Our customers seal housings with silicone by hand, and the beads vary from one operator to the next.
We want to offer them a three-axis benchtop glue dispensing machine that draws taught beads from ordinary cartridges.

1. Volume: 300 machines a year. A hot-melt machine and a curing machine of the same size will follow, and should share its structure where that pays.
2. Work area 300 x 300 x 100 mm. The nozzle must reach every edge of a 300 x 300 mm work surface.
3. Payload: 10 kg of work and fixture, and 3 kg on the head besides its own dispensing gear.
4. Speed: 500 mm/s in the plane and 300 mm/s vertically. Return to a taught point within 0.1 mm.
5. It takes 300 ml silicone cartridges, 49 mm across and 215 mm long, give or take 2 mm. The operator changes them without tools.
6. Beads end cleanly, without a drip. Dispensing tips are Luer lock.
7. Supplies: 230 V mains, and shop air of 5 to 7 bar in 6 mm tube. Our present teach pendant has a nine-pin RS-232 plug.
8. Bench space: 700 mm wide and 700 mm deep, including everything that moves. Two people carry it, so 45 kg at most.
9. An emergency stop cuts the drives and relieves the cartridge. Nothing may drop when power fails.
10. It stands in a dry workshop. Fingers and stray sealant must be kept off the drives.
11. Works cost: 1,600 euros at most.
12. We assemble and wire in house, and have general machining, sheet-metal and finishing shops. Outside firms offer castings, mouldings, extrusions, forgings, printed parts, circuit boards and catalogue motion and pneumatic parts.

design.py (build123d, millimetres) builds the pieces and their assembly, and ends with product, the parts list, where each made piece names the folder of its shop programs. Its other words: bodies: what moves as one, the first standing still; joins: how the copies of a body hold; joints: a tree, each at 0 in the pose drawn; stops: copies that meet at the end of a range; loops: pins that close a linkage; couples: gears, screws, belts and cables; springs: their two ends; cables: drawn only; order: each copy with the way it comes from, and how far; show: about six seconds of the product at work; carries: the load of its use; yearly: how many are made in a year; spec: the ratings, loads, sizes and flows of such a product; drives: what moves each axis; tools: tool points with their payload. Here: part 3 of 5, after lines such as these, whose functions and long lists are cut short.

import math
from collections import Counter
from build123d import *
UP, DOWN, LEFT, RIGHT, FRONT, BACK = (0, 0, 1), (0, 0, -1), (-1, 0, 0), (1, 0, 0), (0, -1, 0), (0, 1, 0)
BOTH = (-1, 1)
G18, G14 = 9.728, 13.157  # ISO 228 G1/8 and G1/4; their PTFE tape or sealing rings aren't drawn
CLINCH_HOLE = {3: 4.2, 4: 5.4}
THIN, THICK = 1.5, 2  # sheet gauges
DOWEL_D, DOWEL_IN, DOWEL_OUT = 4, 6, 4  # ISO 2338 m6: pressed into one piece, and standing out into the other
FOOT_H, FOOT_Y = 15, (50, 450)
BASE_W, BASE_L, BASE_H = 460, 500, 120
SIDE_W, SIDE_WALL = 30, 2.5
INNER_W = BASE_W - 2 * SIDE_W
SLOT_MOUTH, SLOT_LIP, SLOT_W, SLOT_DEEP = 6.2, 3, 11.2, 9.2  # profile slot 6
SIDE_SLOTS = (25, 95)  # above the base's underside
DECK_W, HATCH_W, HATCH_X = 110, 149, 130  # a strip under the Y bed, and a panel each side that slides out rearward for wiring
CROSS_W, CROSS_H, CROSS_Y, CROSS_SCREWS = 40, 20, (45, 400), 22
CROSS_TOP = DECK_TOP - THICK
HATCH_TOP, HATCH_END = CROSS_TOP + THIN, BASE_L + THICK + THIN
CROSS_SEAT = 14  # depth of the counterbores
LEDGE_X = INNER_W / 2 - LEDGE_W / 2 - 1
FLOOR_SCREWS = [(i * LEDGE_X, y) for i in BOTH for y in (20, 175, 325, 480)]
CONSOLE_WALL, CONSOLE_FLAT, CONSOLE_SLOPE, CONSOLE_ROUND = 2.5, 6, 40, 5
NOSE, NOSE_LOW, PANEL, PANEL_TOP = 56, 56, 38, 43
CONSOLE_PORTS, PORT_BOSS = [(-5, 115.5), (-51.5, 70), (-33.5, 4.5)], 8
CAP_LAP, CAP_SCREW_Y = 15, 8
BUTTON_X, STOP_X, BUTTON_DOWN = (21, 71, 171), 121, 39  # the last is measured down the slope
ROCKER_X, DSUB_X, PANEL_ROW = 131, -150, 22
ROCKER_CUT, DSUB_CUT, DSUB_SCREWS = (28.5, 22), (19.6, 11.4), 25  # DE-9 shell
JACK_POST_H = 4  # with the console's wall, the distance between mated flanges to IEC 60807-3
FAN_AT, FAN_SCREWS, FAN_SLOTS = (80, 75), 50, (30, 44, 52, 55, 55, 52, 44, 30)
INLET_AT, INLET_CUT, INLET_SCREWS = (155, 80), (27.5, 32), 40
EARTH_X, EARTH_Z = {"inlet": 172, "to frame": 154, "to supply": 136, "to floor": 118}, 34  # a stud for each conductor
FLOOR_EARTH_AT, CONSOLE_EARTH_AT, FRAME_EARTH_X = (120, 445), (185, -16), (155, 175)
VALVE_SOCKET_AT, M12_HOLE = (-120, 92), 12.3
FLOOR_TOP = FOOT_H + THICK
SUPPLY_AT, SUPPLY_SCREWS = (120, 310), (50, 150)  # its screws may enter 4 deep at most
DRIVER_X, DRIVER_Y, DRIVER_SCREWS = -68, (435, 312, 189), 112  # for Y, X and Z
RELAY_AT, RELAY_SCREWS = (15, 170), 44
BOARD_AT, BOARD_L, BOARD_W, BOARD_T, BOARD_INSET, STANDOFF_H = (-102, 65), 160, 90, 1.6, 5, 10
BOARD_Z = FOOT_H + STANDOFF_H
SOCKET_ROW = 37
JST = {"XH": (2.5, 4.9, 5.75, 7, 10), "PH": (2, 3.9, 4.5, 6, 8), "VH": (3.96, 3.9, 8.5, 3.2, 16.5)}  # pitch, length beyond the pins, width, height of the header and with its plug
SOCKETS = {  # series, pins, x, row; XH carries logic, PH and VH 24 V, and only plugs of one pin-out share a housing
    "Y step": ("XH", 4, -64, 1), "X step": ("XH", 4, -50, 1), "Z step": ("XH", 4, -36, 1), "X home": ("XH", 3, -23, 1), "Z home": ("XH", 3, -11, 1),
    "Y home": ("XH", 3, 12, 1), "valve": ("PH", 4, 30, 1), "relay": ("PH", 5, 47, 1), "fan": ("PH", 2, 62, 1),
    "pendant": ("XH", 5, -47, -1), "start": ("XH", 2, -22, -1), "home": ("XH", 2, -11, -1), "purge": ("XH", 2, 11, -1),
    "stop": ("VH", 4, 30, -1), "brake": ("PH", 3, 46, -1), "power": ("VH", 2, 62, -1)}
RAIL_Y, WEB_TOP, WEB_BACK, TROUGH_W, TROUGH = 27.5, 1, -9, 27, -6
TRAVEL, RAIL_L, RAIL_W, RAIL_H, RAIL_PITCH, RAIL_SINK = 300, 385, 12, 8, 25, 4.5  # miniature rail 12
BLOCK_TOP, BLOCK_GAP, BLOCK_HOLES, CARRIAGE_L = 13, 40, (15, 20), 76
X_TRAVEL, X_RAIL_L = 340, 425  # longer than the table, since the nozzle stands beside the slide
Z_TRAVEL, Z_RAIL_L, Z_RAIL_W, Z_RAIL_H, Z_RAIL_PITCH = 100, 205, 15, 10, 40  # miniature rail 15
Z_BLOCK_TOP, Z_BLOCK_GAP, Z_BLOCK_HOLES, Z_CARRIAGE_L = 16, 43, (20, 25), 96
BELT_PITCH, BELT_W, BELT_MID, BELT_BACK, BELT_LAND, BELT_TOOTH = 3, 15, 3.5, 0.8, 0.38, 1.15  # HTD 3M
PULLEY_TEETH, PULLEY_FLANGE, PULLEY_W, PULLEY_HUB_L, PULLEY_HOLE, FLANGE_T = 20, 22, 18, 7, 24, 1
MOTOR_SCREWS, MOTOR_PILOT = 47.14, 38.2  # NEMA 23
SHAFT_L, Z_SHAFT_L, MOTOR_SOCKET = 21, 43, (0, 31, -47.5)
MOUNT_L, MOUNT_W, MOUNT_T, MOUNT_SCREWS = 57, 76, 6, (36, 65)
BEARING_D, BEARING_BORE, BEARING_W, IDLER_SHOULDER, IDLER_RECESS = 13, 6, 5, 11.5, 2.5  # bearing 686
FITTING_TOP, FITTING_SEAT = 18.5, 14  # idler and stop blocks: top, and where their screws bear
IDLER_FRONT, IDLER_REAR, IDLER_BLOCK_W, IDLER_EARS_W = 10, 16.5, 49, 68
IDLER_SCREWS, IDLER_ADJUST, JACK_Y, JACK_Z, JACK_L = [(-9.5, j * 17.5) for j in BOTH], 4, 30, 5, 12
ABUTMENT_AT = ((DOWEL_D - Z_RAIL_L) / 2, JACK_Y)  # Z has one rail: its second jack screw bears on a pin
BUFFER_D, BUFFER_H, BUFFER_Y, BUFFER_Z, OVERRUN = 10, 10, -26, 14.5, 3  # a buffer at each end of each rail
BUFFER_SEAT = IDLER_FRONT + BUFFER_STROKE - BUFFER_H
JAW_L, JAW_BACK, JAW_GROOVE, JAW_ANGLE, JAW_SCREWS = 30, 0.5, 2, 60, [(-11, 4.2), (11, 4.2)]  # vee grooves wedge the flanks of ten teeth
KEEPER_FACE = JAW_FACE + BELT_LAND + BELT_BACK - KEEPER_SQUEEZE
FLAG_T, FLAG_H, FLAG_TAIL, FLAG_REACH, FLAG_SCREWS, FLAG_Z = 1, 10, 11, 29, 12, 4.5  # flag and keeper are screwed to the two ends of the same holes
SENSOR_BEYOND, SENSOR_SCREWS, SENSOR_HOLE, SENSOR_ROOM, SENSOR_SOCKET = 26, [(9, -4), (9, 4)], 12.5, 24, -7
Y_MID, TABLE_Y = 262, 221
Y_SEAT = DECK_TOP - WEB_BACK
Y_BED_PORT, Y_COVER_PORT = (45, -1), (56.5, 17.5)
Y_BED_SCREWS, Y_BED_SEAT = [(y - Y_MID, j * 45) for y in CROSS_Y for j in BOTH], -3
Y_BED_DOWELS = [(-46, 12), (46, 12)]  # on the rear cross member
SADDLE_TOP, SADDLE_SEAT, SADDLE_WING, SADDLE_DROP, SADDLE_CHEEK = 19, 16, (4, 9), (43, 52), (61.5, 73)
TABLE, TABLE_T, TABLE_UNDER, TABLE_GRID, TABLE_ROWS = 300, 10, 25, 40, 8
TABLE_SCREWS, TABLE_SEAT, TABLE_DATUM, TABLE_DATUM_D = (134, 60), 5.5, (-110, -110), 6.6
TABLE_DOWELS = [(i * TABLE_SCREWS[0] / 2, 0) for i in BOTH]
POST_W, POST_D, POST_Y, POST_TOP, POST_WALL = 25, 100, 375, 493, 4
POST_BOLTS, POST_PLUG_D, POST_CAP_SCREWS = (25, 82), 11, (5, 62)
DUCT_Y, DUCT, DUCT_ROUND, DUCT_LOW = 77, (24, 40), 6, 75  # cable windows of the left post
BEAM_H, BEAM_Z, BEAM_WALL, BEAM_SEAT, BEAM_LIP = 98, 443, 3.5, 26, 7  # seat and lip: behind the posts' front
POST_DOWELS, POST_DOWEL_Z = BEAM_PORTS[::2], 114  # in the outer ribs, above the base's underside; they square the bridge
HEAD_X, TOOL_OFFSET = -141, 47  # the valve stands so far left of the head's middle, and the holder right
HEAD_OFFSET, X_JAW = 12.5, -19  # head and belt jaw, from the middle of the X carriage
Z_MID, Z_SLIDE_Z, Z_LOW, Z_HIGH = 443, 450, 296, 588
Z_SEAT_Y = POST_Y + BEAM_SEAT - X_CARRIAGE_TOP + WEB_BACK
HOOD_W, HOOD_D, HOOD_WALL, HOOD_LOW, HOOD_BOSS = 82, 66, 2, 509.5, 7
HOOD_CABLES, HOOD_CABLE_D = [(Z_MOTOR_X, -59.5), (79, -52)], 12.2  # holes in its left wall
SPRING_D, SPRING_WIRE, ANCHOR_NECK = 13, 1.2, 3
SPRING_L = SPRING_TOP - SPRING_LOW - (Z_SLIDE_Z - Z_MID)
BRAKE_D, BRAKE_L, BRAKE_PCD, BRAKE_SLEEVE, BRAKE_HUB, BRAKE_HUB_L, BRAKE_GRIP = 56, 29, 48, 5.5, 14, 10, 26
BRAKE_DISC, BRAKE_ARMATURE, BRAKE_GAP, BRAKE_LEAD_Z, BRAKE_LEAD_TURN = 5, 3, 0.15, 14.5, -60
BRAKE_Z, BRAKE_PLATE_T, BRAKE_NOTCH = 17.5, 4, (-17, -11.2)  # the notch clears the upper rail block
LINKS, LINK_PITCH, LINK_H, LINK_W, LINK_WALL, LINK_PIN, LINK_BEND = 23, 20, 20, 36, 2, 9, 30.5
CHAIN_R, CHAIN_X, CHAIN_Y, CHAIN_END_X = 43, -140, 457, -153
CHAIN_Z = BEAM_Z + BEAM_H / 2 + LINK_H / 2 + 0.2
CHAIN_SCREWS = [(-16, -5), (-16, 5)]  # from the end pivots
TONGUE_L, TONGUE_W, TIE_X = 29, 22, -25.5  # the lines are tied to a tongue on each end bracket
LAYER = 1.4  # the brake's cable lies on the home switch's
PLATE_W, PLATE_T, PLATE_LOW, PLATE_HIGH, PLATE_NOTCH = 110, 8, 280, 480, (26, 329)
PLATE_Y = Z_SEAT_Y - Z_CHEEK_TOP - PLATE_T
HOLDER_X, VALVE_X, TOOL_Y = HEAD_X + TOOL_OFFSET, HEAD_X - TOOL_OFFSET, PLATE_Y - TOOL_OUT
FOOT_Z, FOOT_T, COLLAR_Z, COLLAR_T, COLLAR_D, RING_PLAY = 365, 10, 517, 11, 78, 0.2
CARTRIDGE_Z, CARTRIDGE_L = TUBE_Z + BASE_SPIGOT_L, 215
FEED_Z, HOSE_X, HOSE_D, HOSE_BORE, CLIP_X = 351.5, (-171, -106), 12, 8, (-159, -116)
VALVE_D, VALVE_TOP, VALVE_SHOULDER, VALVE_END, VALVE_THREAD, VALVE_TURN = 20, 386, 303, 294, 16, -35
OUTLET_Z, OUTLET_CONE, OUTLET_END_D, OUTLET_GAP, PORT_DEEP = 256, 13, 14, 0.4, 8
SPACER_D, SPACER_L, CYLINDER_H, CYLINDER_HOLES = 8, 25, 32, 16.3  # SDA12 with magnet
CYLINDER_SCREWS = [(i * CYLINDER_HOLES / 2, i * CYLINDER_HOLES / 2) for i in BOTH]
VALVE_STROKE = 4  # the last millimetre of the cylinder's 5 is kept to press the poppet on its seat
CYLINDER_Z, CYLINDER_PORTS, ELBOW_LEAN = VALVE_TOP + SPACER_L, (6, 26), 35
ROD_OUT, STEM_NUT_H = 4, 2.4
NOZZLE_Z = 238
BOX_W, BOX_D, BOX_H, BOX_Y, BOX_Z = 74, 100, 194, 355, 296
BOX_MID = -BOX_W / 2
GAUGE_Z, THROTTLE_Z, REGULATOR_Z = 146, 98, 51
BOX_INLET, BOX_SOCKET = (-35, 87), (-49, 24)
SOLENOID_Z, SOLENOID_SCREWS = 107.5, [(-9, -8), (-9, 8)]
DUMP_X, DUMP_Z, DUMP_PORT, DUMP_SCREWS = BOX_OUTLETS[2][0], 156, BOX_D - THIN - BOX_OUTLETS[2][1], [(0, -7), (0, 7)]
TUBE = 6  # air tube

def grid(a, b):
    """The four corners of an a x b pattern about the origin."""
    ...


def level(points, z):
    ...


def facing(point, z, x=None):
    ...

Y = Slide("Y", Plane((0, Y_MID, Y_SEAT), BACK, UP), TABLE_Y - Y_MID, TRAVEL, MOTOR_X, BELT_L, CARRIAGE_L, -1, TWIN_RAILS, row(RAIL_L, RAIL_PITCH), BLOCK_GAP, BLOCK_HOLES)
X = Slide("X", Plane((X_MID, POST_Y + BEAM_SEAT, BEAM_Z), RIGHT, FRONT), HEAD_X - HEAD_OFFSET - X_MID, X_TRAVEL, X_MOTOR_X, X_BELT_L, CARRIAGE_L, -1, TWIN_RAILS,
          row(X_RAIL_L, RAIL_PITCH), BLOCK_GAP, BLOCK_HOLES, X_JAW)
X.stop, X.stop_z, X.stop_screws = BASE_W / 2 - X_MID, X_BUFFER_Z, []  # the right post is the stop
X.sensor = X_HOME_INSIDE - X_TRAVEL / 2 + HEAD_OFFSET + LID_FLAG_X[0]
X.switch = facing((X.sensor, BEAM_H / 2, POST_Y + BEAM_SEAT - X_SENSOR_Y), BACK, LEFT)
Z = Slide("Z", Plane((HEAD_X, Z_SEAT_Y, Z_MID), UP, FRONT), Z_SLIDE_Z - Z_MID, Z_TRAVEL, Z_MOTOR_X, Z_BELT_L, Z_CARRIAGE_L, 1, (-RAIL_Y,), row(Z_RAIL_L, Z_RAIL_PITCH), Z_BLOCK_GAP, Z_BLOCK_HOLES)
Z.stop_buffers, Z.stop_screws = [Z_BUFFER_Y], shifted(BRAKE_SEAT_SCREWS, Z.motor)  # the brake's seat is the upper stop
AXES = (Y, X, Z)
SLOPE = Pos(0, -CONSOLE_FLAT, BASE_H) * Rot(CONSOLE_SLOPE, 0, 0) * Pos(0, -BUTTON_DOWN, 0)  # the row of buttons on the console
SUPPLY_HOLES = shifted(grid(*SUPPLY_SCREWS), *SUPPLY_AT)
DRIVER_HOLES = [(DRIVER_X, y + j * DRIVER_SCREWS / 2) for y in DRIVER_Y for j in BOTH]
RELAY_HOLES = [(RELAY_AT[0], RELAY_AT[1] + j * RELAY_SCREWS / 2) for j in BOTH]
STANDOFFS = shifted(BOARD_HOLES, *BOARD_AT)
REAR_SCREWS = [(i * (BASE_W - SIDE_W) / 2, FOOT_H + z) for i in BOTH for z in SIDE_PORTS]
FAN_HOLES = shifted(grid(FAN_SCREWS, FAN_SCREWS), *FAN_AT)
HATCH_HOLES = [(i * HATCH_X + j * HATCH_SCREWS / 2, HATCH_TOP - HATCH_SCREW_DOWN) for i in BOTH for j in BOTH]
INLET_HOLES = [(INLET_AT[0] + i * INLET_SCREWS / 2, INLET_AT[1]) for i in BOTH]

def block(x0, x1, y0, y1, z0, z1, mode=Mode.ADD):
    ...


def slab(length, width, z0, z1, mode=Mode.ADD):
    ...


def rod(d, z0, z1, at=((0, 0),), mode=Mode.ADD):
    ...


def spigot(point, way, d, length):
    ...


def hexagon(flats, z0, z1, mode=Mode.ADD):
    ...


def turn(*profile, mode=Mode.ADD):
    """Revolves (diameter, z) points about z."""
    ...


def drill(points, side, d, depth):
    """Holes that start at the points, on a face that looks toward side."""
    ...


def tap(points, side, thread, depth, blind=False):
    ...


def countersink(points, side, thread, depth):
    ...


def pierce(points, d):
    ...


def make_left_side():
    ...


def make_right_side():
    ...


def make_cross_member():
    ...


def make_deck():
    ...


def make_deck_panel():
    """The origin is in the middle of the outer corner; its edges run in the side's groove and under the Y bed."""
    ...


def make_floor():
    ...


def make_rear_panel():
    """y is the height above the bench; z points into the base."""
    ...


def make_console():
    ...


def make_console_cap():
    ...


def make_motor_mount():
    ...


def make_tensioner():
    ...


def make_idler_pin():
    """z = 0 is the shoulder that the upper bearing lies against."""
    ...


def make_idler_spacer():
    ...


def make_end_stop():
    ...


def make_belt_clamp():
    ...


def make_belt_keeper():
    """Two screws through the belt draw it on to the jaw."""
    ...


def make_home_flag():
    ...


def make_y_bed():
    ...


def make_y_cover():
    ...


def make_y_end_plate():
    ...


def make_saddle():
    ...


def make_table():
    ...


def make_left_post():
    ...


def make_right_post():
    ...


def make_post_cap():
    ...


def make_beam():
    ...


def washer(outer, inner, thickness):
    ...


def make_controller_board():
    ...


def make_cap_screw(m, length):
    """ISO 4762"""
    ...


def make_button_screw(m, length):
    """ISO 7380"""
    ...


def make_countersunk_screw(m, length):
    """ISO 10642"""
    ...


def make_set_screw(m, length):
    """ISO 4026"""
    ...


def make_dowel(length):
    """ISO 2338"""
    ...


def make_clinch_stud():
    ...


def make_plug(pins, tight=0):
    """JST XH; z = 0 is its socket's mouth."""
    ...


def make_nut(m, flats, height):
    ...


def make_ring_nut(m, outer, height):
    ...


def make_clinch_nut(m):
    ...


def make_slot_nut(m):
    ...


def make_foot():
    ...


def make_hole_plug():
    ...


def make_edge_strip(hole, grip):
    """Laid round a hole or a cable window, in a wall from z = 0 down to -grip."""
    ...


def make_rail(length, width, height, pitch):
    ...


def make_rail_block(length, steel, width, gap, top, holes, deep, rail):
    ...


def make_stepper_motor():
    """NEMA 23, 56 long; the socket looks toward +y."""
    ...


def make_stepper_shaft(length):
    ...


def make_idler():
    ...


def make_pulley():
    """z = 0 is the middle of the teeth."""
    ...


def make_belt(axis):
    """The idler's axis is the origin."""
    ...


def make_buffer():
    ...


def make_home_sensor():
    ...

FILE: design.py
def make_balance_spring():
    """Along z, between the axes of its anchors, with a loop at each end."""
    r = (SPRING_D - SPRING_WIRE) / 2
    eye = r - SPRING_WIRE / 2 - ANCHOR_NECK / 2
    with BuildPart() as spring:
        rod(SPRING_D, eye + r - 0.3, SPRING_L - eye - r + 0.3)
        rod(SPRING_D - 2 * SPRING_WIRE, eye + r + SPRING_WIRE, SPRING_L - eye - r - SPRING_WIRE, mode=Mode.SUBTRACT)
        with Locations(*[facing((0, 0, z), FRONT, RIGHT) for z in (eye, SPRING_L - eye)]):
            Torus(r, SPRING_WIRE / 2)
    return spring.part


def chain_joint(x, pins):
    """One end of a link's side plates: the inner half with pins, or the outer half with their holes."""
    lobe, outer = LINK_H / 2 - LINK_WALL, LINK_W / 2
    for j in BOTH:
        drill([(x, j * outer, 0)], (0, j, 0), 2 * lobe + 0.3, 2 * LINK_WALL)
        if pins:
            spigot((x, j * (outer - 2 * LINK_WALL), 0), (0, j, 0), 2 * lobe, LINK_WALL - 0.1)
            block(x - lobe - 1, x - 3, j * (outer - 2 * LINK_WALL), j * (outer - LINK_WALL - 0.1), -lobe, lobe)
            spigot((x, j * (outer - 2 * LINK_WALL), 0), (0, j, 0), LINK_PIN, 2 * LINK_WALL - 0.6)
        else:
            spigot((x, j * outer, 0), (0, -j, 0), 2 * lobe, LINK_WALL - 0.1)
            block(x + 3, x + lobe + 1, j * outer, j * (outer - LINK_WALL + 0.1), -lobe, lobe)
            drill([(x, j * (outer - LINK_WALL), 0)], (0, -j, 0), LINK_PIN + 0.1, LINK_WALL - 0.5)


def make_chain_link():
    """It bends toward +z; the shoulders meet when the chain is straight, and again at its least radius."""
    half, gap = LINK_H / 2, 0.04
    back = half * math.tan(math.radians(LINK_BEND / 2)) + gap
    with BuildPart() as link:
        with BuildSketch(Plane.XZ):
            Polygon((gap, -half), (LINK_PITCH - gap, -half), (LINK_PITCH - gap, 0), (LINK_PITCH - back, half), (back, half), (gap, 0), align=None)
        extrude(amount=LINK_W / 2, both=True)
        inside = LINK_W / 2 - 2 * LINK_WALL
        block(0, LINK_PITCH, -inside, inside, -half, half, Mode.SUBTRACT)
        block(2, LINK_PITCH - 2, -inside, inside, -half, LINK_WALL - half - 0.3)
        block(5, LINK_PITCH - 5, -inside, inside, half - LINK_WALL + 0.3, half)
        chain_joint(0, pins=False)
        chain_joint(LINK_PITCH, pins=True)
    return link.part


def make_chain_end(pins):
    """An end bracket that lies toward -x of its pivot."""
    floor, inside = -LINK_H / 2 - 0.2, LINK_W / 2 - 2 * LINK_WALL
    way = -1 if pins else 1
    with BuildPart() as end:
        block(way * 3, way * 22, -LINK_W / 2, LINK_W / 2, floor, LINK_H / 2)
        block(0, way * 22, -inside, inside, floor + 3, LINK_H, Mode.SUBTRACT)
        block(0, way * 8, -inside, inside, floor, LINK_H, Mode.SUBTRACT)
        for start, stop, low in ((20, 22, floor), (20, TONGUE_L, -TUBE / 2 - LINK_WALL)):
            block(way * start, way * stop, -TONGUE_W / 2, TONGUE_W / 2, low, -TUBE / 2)
        chain_joint(0, pins)
        if not pins:
            mirror(about=Plane.YZ, mode=Mode.REPLACE)
        countersink(level(CHAIN_SCREWS, floor + 3), UP, 3, 3)
    return end.part


def make_cable_tie():
    """Round the tongue and the lines, whose middle is the origin."""
    width, height = LINK_W - 4 * LINK_WALL, TUBE + LINK_WALL
    with BuildPart() as tie:
        with BuildSketch(Plane.YZ), Locations((0, -LINK_WALL / 2)):
            RectangleRounded(width + 2, height + 2, 3.5)
            RectangleRounded(width, height, 2.5, mode=Mode.SUBTRACT)
        extrude(amount=1.25, both=True)
        slab(4.7, 5, TUBE / 2, TUBE / 2 + 3.6)
    return tie.part


def make_cartridge():
    with BuildPart() as cartridge:
        turn((10, -12), (15, -12), (15, 0), (49, 0), (49, CARTRIDGE_L), (46, CARTRIDGE_L), (46, 2), (10, 2))
    return cartridge.part


def make_cartridge_piston():
    with BuildPart() as piston:
        turn((0, 0), (46, 0), (46, 22), (43.6, 22), (43.6, 1.5), (0, 1.5))
    return piston.part


def barbs(start):
    """The outline of a tail for 8 mm hose."""
    return [(HOSE_BORE, start)] + [p for k in range(3) for p in ((HOSE_BORE, start + 7 + 5 * k), (HOSE_BORE + 0.8, start + 7 + 5 * k))] + [(HOSE_BORE - 0.4, start + 22), (6, start + 22)]


def make_hose_tail():
    with BuildPart() as tail:
        hexagon(14, 0, 5)
        turn((6, -4), (G18, -4), (G18, 5), *barbs(5))
        rod(6, -4, 6, mode=Mode.SUBTRACT)
    return tail.part


def make_feed_elbow():
    """The tail points along +z, the thread along +x."""
    rise = FOOT_Z - FEED_Z
    with BuildPart() as elbow:
        block(-8, rise, -8, 8, -8, 8)
        chamfer(elbow.edges().filter_by(Axis.X), 2)
        spigot((rise, 0, 0), RIGHT, G14, 8)
        turn((6, 8), *barbs(8))
        rod(6, 0, 9, mode=Mode.SUBTRACT)
        drill([(rise + 8, 0, 0)], RIGHT, 8, rise + 12)
    return elbow.part


def make_hose_clip():
    with BuildPart() as clip:
        rod(HOSE_D + 1.2, -4, 4)
        block(HOSE_D / 2, HOSE_D / 2 + 6, -5, 5, -4, 4)
        spigot((HOSE_D / 2 + 3, -7, 0), BACK, 5, 15)
        block(HOSE_D / 2 + 2.3, HOSE_D / 2 + 3.7, 8, 18, -4.5, 4.5)  # thumb key
        rod(HOSE_D - 0.4, -4, 4, mode=Mode.SUBTRACT)
    return clip.part


def make_o_ring(inner, cord):
    with BuildPart() as ring:
        Torus((inner + cord) / 2, cord / 2)
    return ring.part


def make_luer_adapter():
    """G1/8 to a male Luer lock, ISO 80369-7: a 6% cone, 4 across at its tip."""
    with BuildPart() as adapter:
        hexagon(12, -4, 0)
        turn((0, 6), (G18, 6), (G18, -4), (10.5, -4), (10.5, -11), (8, -11), (8, -5), (4.45, -5), (4, -12.5), (0, -12.5))
        rod(2.5, -13, 6, mode=Mode.SUBTRACT)
    return adapter.part


def make_nozzle():
    """In the adapter's coordinates."""
    tip = NOZZLE_Z - OUTLET_Z
    with BuildPart() as nozzle:
        turn((4.39, -6), (7.8, -6), (7.8, -7), (6, -7), (6, -14), (2, tip), (1.2, tip), (3.94, -13.5))
    return nozzle.part


def make_air_cylinder():
    with BuildPart() as cylinder:
        slab(25, 25, 0, CYLINDER_H)
        fillet(cylinder.edges().filter_by(Axis.Z), 2.5)
        rod(3.4, 0, CYLINDER_H, CYLINDER_SCREWS, Mode.SUBTRACT)
        rod(6, CYLINDER_H - 3, CYLINDER_H, CYLINDER_SCREWS, Mode.SUBTRACT)
        turn((0, 0), (6.1, 0), (6.1, 4), (9, 4), (9, 9), (12, 9), (12, 22), (9, 22), (9, 28), (0, 28), mode=Mode.SUBTRACT)
        ports = [(0, -12.5, z) for z in CYLINDER_PORTS]
        tap(ports, FRONT, 5, 5)
        drill(ports, FRONT, 2, 10)
        for i in BOTH:
            block(i * 10, i * 12.5, -2, 2, 0, CYLINDER_H, Mode.SUBTRACT)  # sensor grooves
    return cylinder.part


def make_cylinder_rod():
    with BuildPart() as piston:
        turn((0, -ROD_OUT), (6, -ROD_OUT), (6, 9 + VALVE_STROKE), (11.9, 9 + VALVE_STROKE), (11.9, 21), (0, 21))
        tap([(0, 0, -ROD_OUT)], DOWN, 3, 8)
        for i in BOTH:
            block(i * 2.5, i * 3, -3, 3, -ROD_OUT, -1, Mode.SUBTRACT)  # spanner flats
    return piston.part

def make_push_fitting(female=False):
    """G1/8 to 6 mm tube."""
    with BuildPart() as fitting:
        hexagon(13, -8 if female else 0, 8)
        turn((0, 0), (11.8, 0), (11.8, 15.5), (8, 15.5), (8, 17), (11.5, 17), (11.5, 19), (0, 19))
        rod(G18, -8 if female else -6, 0, mode=Mode.SUBTRACT if female else Mode.ADD)
        rod(4.5, -6, 19, mode=Mode.SUBTRACT)
        rod(TUBE + 0.2, 4, 19, mode=Mode.SUBTRACT)
    return fitting.part


def make_push_elbow(thread, flats, length, outlets=(0,)):
    """The tubes go in from +x, 11 above the seat."""
    with BuildPart() as elbow:
        rod(thread, -length, 0)
        hexagon(flats, 0, 4)
        rod(8, 4, 11)
        block(-5.4, 5.4, outlets[0] - 5.4, outlets[-1] + 5.4, 5.6, 16.4)
        fillet(elbow.edges().filter_by_position(Axis.Z, 5, 17).filter_by(GeomType.LINE).filter_by(lambda e: e.length > 10), 1.2)
        for y in outlets:
            spigot((0, y, 11), RIGHT, 10.4, 15)
            spigot((15, y, 11), RIGHT, 8, 1.5)
            spigot((16.5, y, 11), RIGHT, 10.4, 1.5)
            drill([(18, y, 11)], RIGHT, TUBE + 0.2, 15)
        block(-1.5, 3.5, outlets[0] - 1.5, outlets[-1] + 1.5, 9.5, 12.5, Mode.SUBTRACT)
        rod(2.5, -length, 11, mode=Mode.SUBTRACT)
        if thread == 12:  # a bulkhead elbow takes a tube in its threaded leg too
            rod(TUBE + 0.2, -length, 3, mode=Mode.SUBTRACT)
    return elbow.part


def make_bulkhead_union():
    with BuildPart() as union:
        hexagon(14, 0, 5)
        turn((0, -15), (12, -15), (12, 8), (8, 8), (8, 9.5), (11.5, 9.5), (11.5, 11), (0, 11))
        rod(TUBE + 0.2, -15, 11, mode=Mode.SUBTRACT)
    return union.part


def make_plug_in_union():
    with BuildPart() as union:
        turn((4, -10), (TUBE + 0.2, -10), (TUBE + 0.2, 1), (10.5, 3), (10.5, 12), (8, 12), (8, 13.5), (13, 13.5), (13, 15), (TUBE + 0.2, 15), (TUBE + 0.2, 4), (4, 4))
    return union.part


def make_silencer():
    with BuildPart() as silencer:
        hexagon(12, 0, 3)
        turn((0, -6), (G18, -6), (G18, 3), (7, 12), (0, 12))
    return silencer.part


def make_gauge():
    """40 mm panel gauge; the bezel seats on z = 0."""
    with BuildPart() as gauge:
        turn((0, -32), (G18, -32), (G18, -24), (14, -24), (14, -20), (40, -20), (40, 0), (45, 0), (44, 5), (41, 7), (37, 7), (36, 2), (1.6, 2), (1.6, 3.4), (0, 3.4))
    return gauge.part


def make_gauge_dial():
    with BuildPart() as dial:
        with BuildSketch(Plane.XY.offset(2)):
            Circle(17.9)
            Circle(1, mode=Mode.SUBTRACT)
            with PolarLocations(14.5, 21, -45, 270, endpoint=True):
                Rectangle(3, 0.5, mode=Mode.SUBTRACT)
        extrude(amount=0.5)
    return dial.part


def make_gauge_pointer():
    with BuildPart() as pointer:
        with BuildSketch(Plane.XY.offset(2.5)):
            Circle(2)
            Polygon((-1.1, -7), (1.1, -7), (0.3, 14), (-0.3, 14), align=None, rotation=135)
            Circle(0.8, mode=Mode.SUBTRACT)
        extrude(amount=0.8)
    return pointer.part


def make_regulator():
    with BuildPart() as regulator:
        slab(36, 36, -44, 0)
        fillet(regulator.edges().filter_by(Axis.Z), 5)
        rod(30, 0, 9)
        rod(8, 9, 24)
        for j in BOTH:
            tap([(0, j * 18, -25)], (0, j, 0), G18, 8)
    return regulator.part


def make_regulator_knob():
    with BuildPart() as knob:
        turn((0, 24), (8, 24), (8, 9), (29, 9), (28, 31), (25, 33), (0, 33))
        with Locations((0, 0, 24)), PolarLocations(14.8, 16):
            Cylinder(1.2, 20, mode=Mode.SUBTRACT)
    return knob.part


def make_throttle():
    """Panel flow control: in at the back, out toward +x."""
    with BuildPart() as throttle:
        slab(16, 16, -26, 0)
        rod(12, 0, 8)
        rod(5, 8, 16)
        drill([(0, 0, -26)], DOWN, TUBE + 0.2, 8)
        drill([(8, 0, -12)], RIGHT, TUBE + 0.2, 8)
    return throttle.part


def make_throttle_knob():
    with BuildPart() as knob:
        turn((0, 16), (5, 16), (5, 11), (11.8, 11), (11.8, 18), (10.5, 19), (0, 19))
        with Locations((0, 0, 15)), PolarLocations(6.2, 12):
            Cylinder(0.7, 9, mode=Mode.SUBTRACT)
    return knob.part


SOLENOID_PORTS = [(1, 9.5), (1, -9.5), (-1, 0), (-1, -16), (-1, 16)]  # side and place of the opening port, the shutting port (live at rest), the inlet and the exhausts


def make_solenoid_valve():
    with BuildPart() as valve:
        slab(27, 60, 0, 18)
        block(-13, 13, -42, 35, 0.3, 17.7)
        rod(3.3, 0, 18, SOLENOID_SCREWS, Mode.SUBTRACT)
        for i, y in SOLENOID_PORTS:
            tap([(i * 13.5, y, 9)], (i, 0, 0), G18, 8)
    return valve.part


def make_solenoid_coil():
    with BuildPart() as coil:
        block(-13, 13, -68, -42, 0.3, 17.7)
        chamfer(coil.edges().filter_by(Axis.Y), 0.8)
        spigot((0, -68, 9), FRONT, 12, 4)
    return coil.part


def make_dump_valve():
    """It stands on z = 0; air enters from -y and leaves toward +y, or without current through the filter in its side."""
    with BuildPart() as valve:
        slab(16, 22, 0, 42)
        slab(15, 18, 42, 68)  # coil
        spigot((0, -16, DUMP_PORT), BACK, 11.5, 32)
        for j in BOTH:
            drill([(0, j * 16, DUMP_PORT)], (0, j, 0), TUBE + 0.2, 13)
        drill([(-8, 0, 20)], LEFT, 8, 1)
        tap(level(DUMP_SCREWS, 0), DOWN, 3, 6)
    return valve.part


def make_round_socket():
    """GX12; the flange lies behind the panel."""
    with BuildPart() as socket:
        turn((0, -6.5), (12, -6.5), (12, -2), (15, -2), (15, 0), (12, 0), (12, 9.5), (9.6, 9.5), (9.6, 1), (0, 1))
        rod(1.6, -10, -6.5, [(-2, -1), (2, -1), (0, 2)])
    return socket.part


def make_round_plug():
    """In its socket's coordinates."""
    with BuildPart() as plug:
        turn((0, 1.5), (9.3, 1.5), (9.3, 9.5), (12, 9.5), (12, 4.5), (15, 4.5), (15, 11), (11.5, 11), (11, 25), (9, 26), (12, 27), (12, 31), (5, 31), (5, 26), (0, 26))
    return plug.part


def make_push_button():
    with BuildPart() as button:
        turn((0, -30), (17, -30), (17, -16), (19, -16), (19, 0), (22, 0), (22, 0.8), (19, 2), (15.2, 2), (15.2, 1), (14.5, 1), (14.5, 2.3), (0, 2.3))
        for x in (-2, 2):
            block(x - 0.25, x + 0.25, -1.4, 1.4, -37, -30)
    return button.part


def make_stop_body():
    with BuildPart() as body:
        turn((0, -14), (22, -14), (22, 0), (26, 0), (26, 4), (24, 6), (0, 6))
        slab(15, 15, -30, -14)
        for x, y in grid(4, 4):
            block(x - 0.25, x + 0.25, y - 1.4, y + 1.4, -37, -30)
    return body.part


def make_stop_head():
    with BuildPart() as head:
        rod(30, 12, 24)
        fillet(head.edges().group_by(Axis.Z)[-1], 6)
        rod(17, 6, 12)
    return head.part


def make_rocker_housing():
    with BuildPart() as housing:
        slab(ROCKER_CUT[0] - 0.2, ROCKER_CUT[1] - 0.2, -17, 0)
        slab(31, 25, 0, 2)
        fillet(housing.edges().filter_by(Axis.Z), 1.6)
        slab(22, 17, -3, 2, Mode.SUBTRACT)
        with BuildSketch(Plane.XZ):  # snap wedges
            end = ROCKER_CUT[0] / 2
            Polygon((end - 0.2, -CONSOLE_WALL), (end - 0.2, -10), (end + 0.5, -CONSOLE_WALL), align=None)
            mirror(about=Plane.YZ)
        extrude(amount=4, both=True)
        for i in BOTH:
            block(i * (end - 2.2), i * (end - 1.1), -5, 5, -15, -0.5, Mode.SUBTRACT)
        for x, y in grid(10, 11):
            block(x - 0.4, x + 0.4, y - 3.15, y + 3.15, -26, -17)
    return housing.part


def make_rocker():
    with BuildPart() as rocker:
        with BuildSketch(Plane.XZ):
            Polygon((-10.8, -3), (10.8, -3), (10.8, 2.5), (0, 3), (-10.8, 6), align=None)
        extrude(amount=8.3, both=True)
    return rocker.part


def dsub_outline(grow):
    with BuildSketch() as outline:
        Trapezoid(16.3 + 2 * grow, 7.8 + 2 * grow, 80, rotation=180)
        fillet(outline.vertices(), 2 + grow)
    return outline.sketch


def make_dsub_shell():
    """DE-9; the flange lies behind the panel."""
    with BuildPart() as shell:
        slab(30.8, 12.5, -1, 0)
        slab(19, 10.6, -6, -1)
        extrude(dsub_outline(0.5), amount=6)
        extrude(dsub_outline(0), amount=6, mode=Mode.SUBTRACT)
        nuts = [(i * DSUB_SCREWS / 2, 0) for i in BOTH]
        rod(5.4, -4, -1, nuts)
        tap(level(nuts, 0), UP, 3, 4)
    return shell.part


def make_dsub_insert():
    with BuildPart() as insert:
        extrude(dsub_outline(0), amount=6.2)
        rod(1.2, 1, 6.2, [(2.77 * (k - 2), 1.42) for k in range(5)] + [(2.77 * (k - 1.5), -1.42) for k in range(4)], Mode.SUBTRACT)
    return insert.part


def make_jack_post():
    with BuildPart() as jack:
        hexagon(4.75, 0, JACK_POST_H)
        rod(3, -6, 0)
        rod(2.8, 1, JACK_POST_H, mode=Mode.SUBTRACT)
    return jack.part


def make_mains_inlet():
    with BuildPart() as inlet:
        with BuildSketch():
            RectangleRounded(31, 36, 2)
            SlotOverall(50, 12)
        extrude(amount=3)
        with BuildSketch():
            RectangleRounded(INLET_CUT[0] - 0.4, INLET_CUT[1] - 0.4, 2.3)
        extrude(amount=-24)
        with BuildSketch(Plane.XY.offset(3)):
            Polygon((-12.3, -3.3), (12.3, -3.3), (12.3, 8.3), (7.3, 13.3), (-7.3, 13.3), (-12.3, 8.3), align=None)
        extrude(amount=-16.5, mode=Mode.SUBTRACT)
        block(-12, 12, -14, -6, 2, 3, Mode.SUBTRACT)  # fuse drawer
        for x, y in ((-7, 3), (7, 3), (0, 7)):
            block(x - 1, x + 1, y - 2, y + 2, -14, 1.5)
            block(x - 0.4, x + 0.4, y - 2.4, y + 2.4, -32, -24)
        countersink([(i * INLET_SCREWS / 2, 0, 3) for i in BOTH], UP, 3, 3)
    return inlet.part


def make_earth_tag():
    with BuildPart() as tag:
        rod(8, 0, TAG_T)
        block(-2.5, 2.5, 3, 9, 0, TAG_T)
        block(-2.5, 2.5, 8, 14, 0, 4)
        rod(4.3, 0, TAG_T, mode=Mode.SUBTRACT)
    return tag.part


def make_toothed_washer():
    """DIN 6798 A, pressed flat."""
    with BuildPart() as lock:
        with BuildSketch():
            Circle(4)
            pierce([(0, 0)], 4.3)
            with PolarLocations(3.8, 11):
                Rectangle(1.4, 0.5, mode=Mode.SUBTRACT)
        extrude(amount=LOCK_T)
    return lock.part


def make_fan_frame():
    with BuildPart() as frame:
        with BuildSketch(Plane.XY, Plane.XY.offset(21)):
            RectangleRounded(60, 60, 4)
            pierce(grid(FAN_SCREWS, FAN_SCREWS), 4.3)
        extrude(amount=4)
        rod(59.6, 0, 25)
        rod(57, 0, 25, mode=Mode.SUBTRACT)
        rod(31, 0, 3)
        with Locations((0, 0, 1.5)), PolarLocations(22, 3):
            Box(14, 3.8, 3)
    return frame.part


def make_fan_rotor():
    with BuildPart() as rotor:
        rod(30, 3, 24)
        with Locations((0, 0, 14)), PolarLocations(20, 7):
            Box(13, 20, 1, rotation=(50, 0, 0))
    return rotor.part


SUPPLY_TERMINALS = [-49.75 + 9.5 * k for k in range(9)]  # L, N, earth, three minus, three plus


def make_power_supply():
    """The terminals look toward -y."""
    with BuildPart() as supply:
        block(-57.5, 57.5, -90.5, 107.5, 0, 30)
        slab(115, 215, 0, 1.5)
        block(SUPPLY_TERMINALS[0] - 5.5, SUPPLY_TERMINALS[-1] + 5.5, -105.5, -90.5, 0, 25)
        for x in SUPPLY_TERMINALS:
            block(x - 4, x + 4, -105.5, -92, 17, 25, Mode.SUBTRACT)
        rod(6.6, 17, 19.5, [(x, -99) for x in SUPPLY_TERMINALS])
        with Locations((0, 8, 30)), GridLocations(50, 12, 2, 14):
            Box(40, 4, 2, mode=Mode.SUBTRACT)
        tap(level(grid(*SUPPLY_SCREWS), 0), DOWN, 4, 5)
    return supply.part


def make_stepper_driver():
    """Its plug-in terminals look toward -x."""
    with BuildPart() as driver:
        slab(75.5, 118, 0, 4)
        slab(75.5, 102, 4, 34)
        with Locations((0, 0, 34)), GridLocations(7, 0, 8, 1):
            Box(3, 80, 4, mode=Mode.SUBTRACT)
        block(-47, -37, -42, -14, 6, 19)
        block(-47, -37, 2, 38, 6, 19)
        rod(4.5, 0, 4, [(0, j * DRIVER_SCREWS / 2) for j in BOTH], Mode.SUBTRACT)
    return driver.part


def make_relay():
    with BuildPart() as relay:
        slab(14, 53, 0, 4)
        slab(27, 32, 0, 28)
        rod(4.5, 0, 4, [(0, j * RELAY_SCREWS / 2) for j in BOTH], Mode.SUBTRACT)
        for x, y in ((8, 8), (-8, 8), (1.5, -10), (-1.5, -10)):
            block(x - 0.4, x + 0.4, y - 3, y + 3, 28, 36)
    return relay.part


def make_board_socket(series, pins):
    """JST header with its keyed plug."""
    pitch, beyond, width, height, plugged = JST[series]
    length = pitch * (pins - 1) + beyond
    with BuildPart() as socket:
        slab(length, width, 0, height)
        slab(length - 1.6, width - 1.6, height, plugged)
        block(-1, 1, -width / 2, 0.7 - width / 2, height / 2, height, Mode.SUBTRACT)
    return socket.part


# The drag chain's run


def chain_pivots(shift=0):
    """The pivots (x, z) with the head moved by shift: along the beam, round the bend and back."""
    def on_track(s, bend):
        wrap = min(max(s - bend, 0) / CHAIN_R, math.pi)
        return CHAIN_X + min(s, bend) + CHAIN_R * math.sin(wrap) - max(s - bend - math.pi * CHAIN_R, 0), CHAIN_Z + CHAIN_R * (1 - math.cos(wrap))

    bend = (LINKS * LINK_PITCH - math.pi * CHAIN_R + CHAIN_END_X + shift - CHAIN_X) / 2
    for _ in range(4):
        s, pivots = 0, [on_track(0, bend)]
        for _ in range(LINKS):
            for _ in range(6):
                s += LINK_PITCH - math.dist(on_track(s, bend), pivots[-1])
            pivots.append(on_track(s, bend))
        bend += (CHAIN_END_X + shift - pivots[-1][0]) / 2
    return pivots


def chain_headings(shift=0):
    pivots = chain_pivots(shift)
    return [math.degrees(math.atan2(abs(b[1] - a[1]), b[0] - a[0])) for a, b in zip(pivots, pivots[1:])]


def chain_bends(shift=0):
    headings = [0] + chain_headings(shift)
    return [b - a for a, b in zip(headings, headings[1:])]


# Places of the sub-assemblies
LINK_PLACES = [Pos(x, CHAIN_Y, z) * Rot(0, -heading, 0) for (x, z), heading in zip(chain_pivots(), chain_headings())]
FLIP = Rot(180, 0, 0)
CONSOLE = Pos(0, 0, FOOT_H)
BUTTONS = CONSOLE * SLOPE
FASCIA = facing((0, -PANEL, FOOT_H + PANEL_ROW), FRONT, RIGHT)
REAR = facing((0, BASE_L + THICK, 0), FRONT, RIGHT)
POST_X = (BASE_W + POST_W) / 2
HEAD = X.moving * Pos(HEAD_OFFSET, 0, 0)
Z_ROOF = facing((HEAD_X, Z_SEAT_Y, Z_HIGH), UP, LEFT)
Z_FLOOR = facing((HEAD_X, Z_SEAT_Y, Z_LOW), DOWN, RIGHT)
HOOD_FLOOR = facing((HEAD_X, Z_SEAT_Y, HOOD_LOW), DOWN, RIGHT)
Z_COVER = Z.frame * Pos((Z_LOW + Z_HIGH) / 2 - Z_MID, 0, 0)
PLATE = facing((HEAD_X, PLATE_Y + PLATE_T, Z_SLIDE_Z), FRONT, RIGHT)
HOLDER, VALVE = Pos(HOLDER_X, TOOL_Y, 0), Pos(VALVE_X, TOOL_Y, 0)
CYLINDER = VALVE * Pos(0, 0, CYLINDER_Z) * Rot(0, 0, VALVE_TURN)
CYLINDER_ELBOWS = [CYLINDER * facing((0, -12.5, z), FRONT, UP) * Rot(0, 0, ELBOW_LEAN) for z in CYLINDER_PORTS]
BOX = Pos(-BASE_W / 2 - POST_W, BOX_Y, BOX_Z)
GAUGE = BOX * facing((BOX_MID, 0, GAUGE_Z), FRONT, RIGHT)
THROTTLE = BOX * facing((BOX_MID, THIN, THROTTLE_Z), FRONT, RIGHT)
REGULATOR = BOX * facing((BOX_MID, THIN, REGULATOR_Z), FRONT, RIGHT)
SOLENOID = BOX * facing((BOX_MID, BOX_D - THIN, SOLENOID_Z), FRONT, RIGHT)
DUMP = BOX * facing((DUMP_X, BOX_D - THIN, DUMP_Z), FRONT, RIGHT)
ROUND_SOCKETS = [BOX * facing((*BOX_SOCKET, THIN), DOWN, RIGHT), REAR * Pos(*VALVE_SOCKET_AT, THICK) * FLIP]
LOCK_T, TAG_T = 0.5, 0.8
EARTH_STUDS = {  # place and the wall's thickness; each tag lies between two toothed washers
    **{name: (REAR * Pos(x, EARTH_Z, THICK), THICK) for name, x in EARTH_X.items()},
    "floor": (Pos(*FLOOR_EARTH_AT, FLOOR_TOP) * Rot(0, 0, 90), THICK),
    "console": (CONSOLE * Pos(*CONSOLE_EARTH_AT, CONSOLE_WALL), CONSOLE_WALL)}
FRAME_EARTHS = {name: Pos(x, CROSS_Y[0], CROSS_TOP - CROSS_H) * FLIP * Rot(0, 0, angle) for name, x, angle in zip(("frame", "to console"), FRAME_EARTH_X, (180, 0))}
EARTH_POINTS = {**{name: place for name, (place, wall) in EARTH_STUDS.items()}, **FRAME_EARTHS}
EARTH_TAGS = {name: place * Pos(0, 0, LOCK_T) for name, place in EARTH_POINTS.items()}
SOCKET_AT = {name: (BOARD_AT[0] + x, BOARD_AT[1] + side * SOCKET_ROW) for name, (series, pins, x, side) in SOCKETS.items()}
SOCKET_PIECES = {name: ("Two", "Three", "Four", "Five")[pins - 2] + "-pin " + f"{series} " * (series != "XH") + "connector" for name, (series, pins, x, side) in SOCKETS.items()}
IDLER_LOW, MOTOR_FACE = BELT_MID - PULLEY_W / 2, WEB_BACK - MOUNT_T
BEARING_Z = (IDLER_LOW + IDLER_RECESS, IDLER_LOW + PULLEY_W - BEARING_W)
MOTORS = [a.frame * Pos(a.motor, 0, MOTOR_FACE) * Rot(0, 0, 90 * (a is X)) for a in AXES]
SWITCHES = [a.frame * a.switch for a in AXES]
MOTOR_PLUGS = [place * facing(MOTOR_SOCKET, BACK, RIGHT) for place in MOTORS]
SWITCH_PLUGS = [place * facing((0, 0, SENSOR_SOCKET), DOWN, BACK) for place in SWITCHES]
KEEPERS = [a.clamp * facing((0, KEEPER_FACE, FLAG_Z), BACK, RIGHT) for a in AXES]
BRAKE, KEY_Z = Z.frame * Pos(Z.motor, 0, 0), BRAKE_Z + BRAKE_HUB_L / 2
BRAKE_LEAD = BRAKE * Pos(0, 0, BRAKE_Z + BRAKE_LEAD_Z) * Rot(0, 0, BRAKE_LEAD_TURN)
BRAKE_CONNECTOR = Z.frame * facing((HOOD_CABLES[1][0] + LAYER, -21, HOOD_CABLES[1][1]), BACK, UP)


def copies(piece, places):
    return [place * piece for place in places]


def over(frame, points, z, turned=Location()):
    """Places at the points of a frame, at height z."""
    return [frame * Pos(x, y, z) * turned for x, y in points]


def on_board(series, pins):
    """The places of the board's headers of one kind."""
    return [Pos(*SOCKET_AT[name], BOARD_Z + BOARD_T) for name in SOCKETS if SOCKETS[name][:2] == (series, pins)]


WORLD = Location()

if __name__ == "__main__":
    m3x10, m3x16, m4x10, m4x12, m4x20, m5x12 = (make_cap_screw(*size) for size in ((3, 10), (3, 16), (4, 10), (4, 12), (4, 20), (5, 12)))
    button3x6, button3x8, button4x6, button4x8, button4x10 = (make_button_screw(*size) for size in ((3, 6), (3, 8), (4, 6), (4, 8), (4, 10)))
    sunk3x8, sunk4x16 = make_countersunk_screw(3, 8), make_countersunk_screw(4, 16)
    m3_nut, m4_nut, m12_nut, m3_clinch = make_nut(3, 5.5, STEM_NUT_H), make_nut(4, 7, 3.2), make_nut(12, 14, 2), make_clinch_nut(3)
    dowel, long_dowel, stepper = make_dowel(DOWEL_IN + DOWEL_OUT), make_dowel(16), make_stepper_motor()
    rail_block = make_rail_block(34.7, 21.7, 27, 3, BLOCK_TOP, BLOCK_HOLES, 3.5, (RAIL_W, RAIL_H))
    assembly = Compound(children=[
        Pos(-BASE_W / 2, 0, FOOT_H) * make_left_side(),  # Left side-1
        Pos(BASE_W / 2, 0, FOOT_H) * make_right_side(),  # Right side-1
        *copies(make_cross_member(), [Pos(0, y, CROSS_TOP) for y in CROSS_Y]),  # Cross member
        *copies(m5x12, [p for y in CROSS_Y for p in over(Pos(0, y, CROSS_TOP), grid(2 * LEDGE_X, CROSS_SCREWS), -CROSS_SEAT)]),  # Cross member screw
        *copies(dowel, [Pos(i * LEDGE_X, y, CROSS_TOP - CROSS_H - DOWEL_IN) for i in BOTH for y in CROSS_Y]),  # Frame dowel
        Pos(0, 0, CROSS_TOP) * make_deck(),  # Deck-1
        *copies(make_deck_panel(), [Pos(i * HATCH_X, HATCH_END, HATCH_TOP) for i in BOTH]),  # Deck panel
        *copies(make_clinch_nut(4), over(REAR, HATCH_HOLES, THICK)),  # Deck panel nut
        *copies(button4x8, over(REAR, HATCH_HOLES, -THIN, FLIP)),  # Deck panel screw
        Pos(0, 0, FOOT_H) * make_floor(),  # Floor-1
        *copies(button4x8, over(WORLD, FLOOR_SCREWS, FOOT_H, FLIP)),  # Floor screw
        *copies(make_foot(), [Pos(i * (BASE_W - SIDE_W) / 2, y, FOOT_H) for i in BOTH for y in FOOT_Y]),  # Rubber foot
        *copies(m5x12, [Pos(i * (BASE_W - SIDE_W) / 2, y, FOOT_H - 4.2) * FLIP for i in BOTH for y in FOOT_Y]),  # Foot screw

        CONSOLE * make_console(),  # Console-1
        *copies(make_console_cap(), [facing((x, 0, FOOT_H), RIGHT, BACK) for x in (-BASE_W / 2 - THIN, BASE_W / 2)]),  # Console cap
        *copies(button3x8, [facing((i * (BASE_W / 2 + THIN), y, FOOT_H + z), (i, 0, 0)) for i in BOTH for y, z in CONSOLE_PORTS]),  # Console screw
        *copies(make_slot_nut(4), [facing((i * (BASE_W / 2 - SLOT_LIP), CAP_SCREW_Y, FOOT_H + z), (i, 0, 0), BACK) for i in BOTH for z in SIDE_SLOTS]),  # Console slot nut
        *copies(button4x10, [facing((i * (BASE_W / 2 + THIN), CAP_SCREW_Y, FOOT_H + z), (i, 0, 0)) for i in BOTH for z in SIDE_SLOTS]),  # Console cap screw
        *copies(make_push_button(), [BUTTONS * Pos(x, 0, 0) for x in BUTTON_X]),  # Push button
        *copies(make_nut(19, 22, 3), [BUTTONS * Pos(x, 0, -CONSOLE_WALL) * FLIP for x in BUTTON_X]),  # Push button nut
        BUTTONS * Pos(STOP_X, 0, 0) * make_stop_body(),  # Emergency stop body-1
        BUTTONS * Pos(STOP_X, 0, 0) * make_stop_head(),  # Emergency stop head-1
        BUTTONS * Pos(STOP_X, 0, -CONSOLE_WALL) * FLIP * make_ring_nut(22, 29, 6),  # Stop ring nut-1
        FASCIA * Pos(ROCKER_X, 0, 0) * make_rocker_housing(),  # Mains switch-1
        FASCIA * Pos(ROCKER_X, 0, 0) * make_rocker(),  # Mains switch rocker-1
        FASCIA * Pos(DSUB_X, 0, -CONSOLE_WALL) * make_dsub_shell(),  # Pendant socket-1
        FASCIA * Pos(DSUB_X, 0, -CONSOLE_WALL) * make_dsub_insert(),  # Pendant socket insert-1
        *copies(make_jack_post(), [FASCIA * Pos(DSUB_X + i * DSUB_SCREWS / 2, 0, 0) for i in BOTH]),  # Jack post

        REAR * make_rear_panel(),  # Rear panel-1
        *copies(button4x10, over(REAR, REAR_SCREWS, 0, FLIP)),  # Rear panel screw
        REAR * Pos(*INLET_AT) * Rot(0, 180, 0) * make_mains_inlet(),  # Mains inlet-1
        *copies(m3_clinch, over(REAR, INLET_HOLES, THICK)),  # Inlet nut
        *copies(sunk3x8, over(REAR, INLET_HOLES, -3, FLIP)),  # Inlet screw
        *copies(make_clinch_stud(), [place * Pos(0, 0, -wall) for place, wall in EARTH_STUDS.values()]),  # Earth stud
        *copies(make_toothed_washer(), [place * Pos(0, 0, z) for place in EARTH_POINTS.values() for z in (0, LOCK_T + TAG_T)]),  # Toothed washer
        *copies(make_earth_tag(), EARTH_TAGS.values()),  # Earth tag
        *copies(m4_nut, [place * Pos(0, 0, 2 * LOCK_T + TAG_T) for place, wall in EARTH_STUDS.values()]),  # Earth nut
        *copies(button4x8, [place * Pos(0, 0, 2 * LOCK_T + TAG_T) for place in FRAME_EARTHS.values()]),  # Earth screw
        REAR * Pos(*FAN_AT, THICK) * make_fan_frame(),  # Fan frame-1
        REAR * Pos(*FAN_AT, THICK) * make_fan_rotor(),  # Fan rotor-1
        *copies(button4x10, over(REAR, FAN_HOLES, 0, FLIP)),  # Fan screw
        *copies(m4_nut, over(REAR, FAN_HOLES, THICK + 4)),  # Fan nut
        *copies(make_round_socket(), ROUND_SOCKETS),  # Valve lead socket
        *copies(m12_nut, [place * Pos(0, 0, t) for place, t in zip(ROUND_SOCKETS, (THIN, THICK))]),  # Socket nut
        *copies(make_round_plug(), ROUND_SOCKETS),  # Valve lead plug

        Pos(*SUPPLY_AT, FLOOR_TOP) * make_power_supply(),  # Power supply-1
        *copies(button4x6, over(WORLD, SUPPLY_HOLES, FOOT_H, FLIP)),  # Supply screw
        *copies(make_stepper_driver(), [Pos(DRIVER_X, y, FLOOR_TOP) for y in DRIVER_Y]),  # Stepper driver
        Pos(*RELAY_AT, FLOOR_TOP) * make_relay(),  # Stop relay-1
        *copies(make_clinch_nut(4), over(WORLD, DRIVER_HOLES + RELAY_HOLES, FOOT_H, FLIP)),  # Floor nut
        *copies(button4x8, over(WORLD, DRIVER_HOLES + RELAY_HOLES, FLOOR_TOP + 4)),  # Driver screw
        *copies(washer(CLINCH_HOLE[3], 3, STANDOFF_H), over(WORLD, STANDOFFS, FOOT_H)),  # Standoff
        Pos(*BOARD_AT, BOARD_Z) * make_controller_board(),  # Controller board-1
        *copies(button3x6, over(WORLD, STANDOFFS, BOARD_Z + BOARD_T)),  # Board screw
        *copies(make_board_socket("XH", 2), on_board("XH", 2)),  # Two-pin connector
        *copies(make_board_socket("XH", 3), on_board("XH", 3)),  # Three-pin connector
        *copies(make_board_socket("XH", 4), on_board("XH", 4)),  # Four-pin connector
        *copies(make_board_socket("XH", 5), on_board("XH", 5)),  # Five-pin connector
        *copies(make_board_socket("PH", 2), on_board("PH", 2)),  # Two-pin PH connector
        *copies(make_board_socket("PH", 3), on_board("PH", 3)),  # Three-pin PH connector
        *copies(make_board_socket("PH", 4), on_board("PH", 4)),  # Four-pin PH connector
        *copies(make_board_socket("PH", 5), on_board("PH", 5)),  # Five-pin PH connector
        *copies(make_board_socket("VH", 2), on_board("VH", 2)),  # Two-pin VH connector
        *copies(make_board_socket("VH", 4), on_board("VH", 4)),  # Four-pin VH connector

        *copies(make_rail(RAIL_L, RAIL_W, RAIL_H, RAIL_PITCH), [Y.frame * Pos(0, y, 0) for y in Y.rails]),  # Rail
        *copies(rail_block, over(Y.moving, Y.blocks, 0)),  # Rail block
        *copies(make_rail(X_RAIL_L, RAIL_W, RAIL_H, RAIL_PITCH), [X.frame * Pos(0, y, 0) for y in X.rails]),  # X rail
        *copies(rail_block, over(X.moving, X.blocks, 0)),  # X rail block
        *copies(m3x10, [p for a in (Y, X) for p in over(a.frame, a.rail_screws, RAIL_H - RAIL_SINK)]),  # Rail screw
        Z.frame * Pos(0, -RAIL_Y, 0) * make_rail(Z_RAIL_L, Z_RAIL_W, Z_RAIL_H, Z_RAIL_PITCH),  # Z rail-1
        *copies(make_rail_block(42.1, 26.7, 32, 4, Z_BLOCK_TOP, Z_BLOCK_HOLES, 4, (Z_RAIL_W, Z_RAIL_H)), over(Z.moving, Z.blocks, 0)),  # Z rail block
        *copies(m3x10, over(Z.frame, Z.rail_screws, Z_RAIL_H - RAIL_SINK)),  # Z rail screw
        *copies(make_motor_mount(), [a.frame * Pos(a.motor, 0, MOTOR_FACE) for a in AXES]),  # Motor mount
        *copies(m4x12, [p for a in AXES for p in over(a.frame, a.mount_screws, MOTOR_FACE, FLIP)]),  # Mount screw
        *copies(stepper, MOTORS[:2]),  # Stepper motor
        *copies(make_stepper_shaft(SHAFT_L), [a.rotor * Pos(0, 0, MOTOR_FACE) for a in (Y, X)]),  # Stepper shaft
        MOTORS[2] * stepper,  # Z stepper motor-1
        Z.rotor * Pos(0, 0, MOTOR_FACE) * make_stepper_shaft(Z_SHAFT_L),  # Z stepper shaft-1
        *copies(make_plug(4), MOTOR_PLUGS),  # Motor plug
        *copies(m4x10, [p for a in AXES for p in over(a.frame * Pos(a.motor, 0, 0), grid(MOTOR_SCREWS, MOTOR_SCREWS), MOTOR_FACE - 5, FLIP)]),  # Motor screw
        *copies(make_pulley(), [a.rotor * Pos(0, 0, BELT_MID) for a in AXES]),  # Pulley
        *copies(make_set_screw(4, 4), [a.rotor * Pos(0, 0, IDLER_LOW - PULLEY_HUB_L / 2) * p for a in AXES for p in (facing((7.5, 0, 0), RIGHT), facing((0, 8, 0), BACK))]),  # Pulley set screw
        Y.frame * Pos(Y.idler, 0, BELT_MID) * make_belt(Y),  # Belt-1
        X.frame * Pos(X.idler, 0, BELT_MID) * make_belt(X),  # X belt-1
        Z.frame * Pos(Z.idler, 0, BELT_MID) * make_belt(Z),  # Z belt-1
        *copies(make_tensioner(), [a.frame * Pos(a.idler, 0, 0) for a in AXES]),  # Tensioner
        *copies(m4x20, [p for a in AXES for p in over(a.frame, a.idler_screws, FITTING_SEAT)]),  # Tensioner screw
        *copies(make_set_screw(4, JACK_L), [a.frame * facing((a.idler + IDLER_FRONT + 3 - JACK_L, j * JACK_Y, JACK_Z), LEFT) for a in AXES for j in BOTH]),  # Jack screw

        Z.frame * Pos(*ABUTMENT_AT, WEB_BACK) * long_dowel,  # Abutment pin-1
        *copies(make_idler_pin(), [a.frame * Pos(a.idler, 0, IDLER_LOW + PULLEY_W) for a in AXES]),  # Idler pin
        *copies(make_idler(), [a.wheel * Pos(0, 0, IDLER_LOW) for a in AXES]),  # Idler
        *copies(washer(8.2, BEARING_BORE, BEARING_W), [a.frame * Pos(a.idler, 0, z) for a in AXES for z in BEARING_Z]),  # Bearing inner ring
        *copies(washer(BEARING_D, 8.4, BEARING_W), [a.frame * Pos(a.idler, 0, z) for a in AXES for z in BEARING_Z]),  # Bearing outer ring
        *copies(make_idler_spacer(), [a.frame * Pos(a.idler, 0, BEARING_Z[0] + BEARING_W) for a in AXES]),  # Idler spacer
        *copies(button4x6, [a.frame * Pos(a.idler, 0, BEARING_Z[0]) * FLIP for a in AXES]),  # Idler screw
        *copies(make_end_stop(), [Y.frame * Pos(Y.stop, y, 0) for y in Y.stop_buffers]),  # End stop
        *copies(m4x20, over(Y.frame, Y.stop_screws, FITTING_SEAT)),  # End stop screw
        *copies(make_buffer(), [a.frame * facing((x, y, z), way) for a in AXES for x, ys, z, way in ((a.idler + BUFFER_SEAT, a.idler_buffers, BUFFER_Z, RIGHT), (a.stop, a.stop_buffers, a.stop_z, LEFT)) for y in ys]),  # Buffer
        *copies(make_belt_clamp(), [a.clamp for a in AXES]),  # Belt clamp
        *copies(make_belt_keeper(), KEEPERS),  # Belt keeper
        *copies(button3x8, [place * Pos(i * FLAG_SCREWS / 2, 0, THICK) for place in KEEPERS for i in BOTH]),  # Keeper screw
        *copies(make_home_flag(), [a.moving * facing((0, 0, FLAG_Z), FRONT, (a.home, 0, 0)) for a in (Y, Z)]),  # Home flag
        *copies(make_button_screw(3, 4), [a.moving * facing((i * FLAG_SCREWS / 2, -FLAG_T / 2, FLAG_Z), FRONT) for a in (Y, Z) for i in BOTH]),  # Flag screw
        *copies(make_home_sensor(), SWITCHES),  # Home switch
        *copies(make_plug(3), SWITCH_PLUGS),  # Home switch plug
        *copies(button3x6, [p for place in SWITCHES for p in over(place, SENSOR_SCREWS, 2.5)]),  # Home switch screw

        Y.frame * make_y_bed(),  # Y bed-1
        *copies(make_cap_screw(5, 16), over(Y.frame, Y_BED_SCREWS, Y_BED_SEAT)),  # Y bed screw
        *copies(long_dowel, over(Pos(0, CROSS_Y[1], CROSS_TOP), Y_BED_DOWELS, -DOWEL_IN)),  # Y bed dowel
        Y.frame * Pos(BASE_L / 2 - Y_MID, 0, 0) * make_y_cover(),  # Y cover-1
        *copies(make_y_end_plate(), [facing((0, 0, Y_SEAT), FRONT, RIGHT), facing((0, BASE_L, Y_SEAT), BACK, LEFT)]),  # Y end plate
        *copies(button4x10, [facing((i * Y_BED_PORT[0], y, Y_SEAT + Y_BED_PORT[1]), way) for y, way in ((-THIN, FRONT), (BASE_L + THIN, BACK)) for i in BOTH]),  # Y end screw
        *copies(button3x8, [facing((i * Y_COVER_PORT[0], y, Y_SEAT + Y_COVER_PORT[1]), way) for y, way in ((-THIN, FRONT), (BASE_L + THIN, BACK)) for i in BOTH]),  # Y cover screw
        Y.moving * make_saddle(),  # Saddle-1
        *copies(make_cap_screw(3, 6), over(Y.moving, Y.block_screws, SADDLE_SEAT)),  # Y block screw
        *copies(m3x10, over(Y.moving, JAW_SCREWS, SADDLE_SEAT)),  # Y clamp screw
        Pos(0, TABLE_Y, Y_SEAT + TABLE_UNDER) * make_table(),  # Table-1
        *copies(m5x12, over(Pos(0, TABLE_Y, Y_SEAT + TABLE_UNDER), grid(*TABLE_SCREWS), TABLE_T - TABLE_SEAT)),  # Table screw
        *copies(dowel, over(Pos(0, TABLE_Y, Y_SEAT + TABLE_UNDER), TABLE_DOWELS, -DOWEL_IN)),  # Table dowel

        Pos(-POST_X, POST_Y, 0) * make_left_post(),  # Left post-1
        Pos(POST_X, POST_Y, 0) * make_right_post(),  # Right post-1
        *copies(make_slot_nut(6), [facing((i * (BASE_W / 2 - SLOT_LIP), POST_Y + y, FOOT_H + z), (i, 0, 0), BACK) for i in BOTH for y in POST_BOLTS for z in SIDE_SLOTS]),  # Post slot nut
        *copies(make_cap_screw(6, 12), [facing((i * (BASE_W / 2 + POST_WALL), POST_Y + y, FOOT_H + z), (i, 0, 0)) for i in BOTH for y in POST_BOLTS for z in SIDE_SLOTS]),  # Post bolt
        *copies(dowel, [facing((i * (BASE_W / 2 - DOWEL_IN), POST_Y + y, FOOT_H + POST_DOWEL_Z), (i, 0, 0)) for i in BOTH for y in POST_DOWELS]),  # Post dowel
        *copies(make_hole_plug(), [facing((i * (BASE_W / 2 + POST_W), POST_Y + y, FOOT_H + z), (i, 0, 0)) for i in BOTH for y in POST_BOLTS for z in SIDE_SLOTS]),  # Hole cap
        *copies(make_post_cap(), [Pos(i * POST_X, POST_Y, POST_TOP) for i in BOTH]),  # Post cap
        *copies(button3x8, [Pos(i * POST_X, POST_Y + y, POST_TOP + THIN) for i in BOTH for y in POST_CAP_SCREWS]),  # Post cap screw
        facing((-INNER_W / 2, POST_Y + DUCT_Y, DUCT_LOW), RIGHT, BACK) * make_edge_strip(DUCT, SIDE_WALL),  # Side grommet-1
        facing((SIDE_WALL - BASE_W / 2, POST_Y + DUCT_Y, DUCT_LOW), RIGHT, BACK) * make_edge_strip(DUCT, SIDE_WALL + POST_WALL),  # Duct grommet-1
        facing((-BASE_W / 2, POST_Y + DUCT_Y, BEAM_Z), RIGHT, BACK) * make_edge_strip(DUCT, POST_WALL),  # Post grommet-1
        X.frame * make_beam(),  # Beam-1
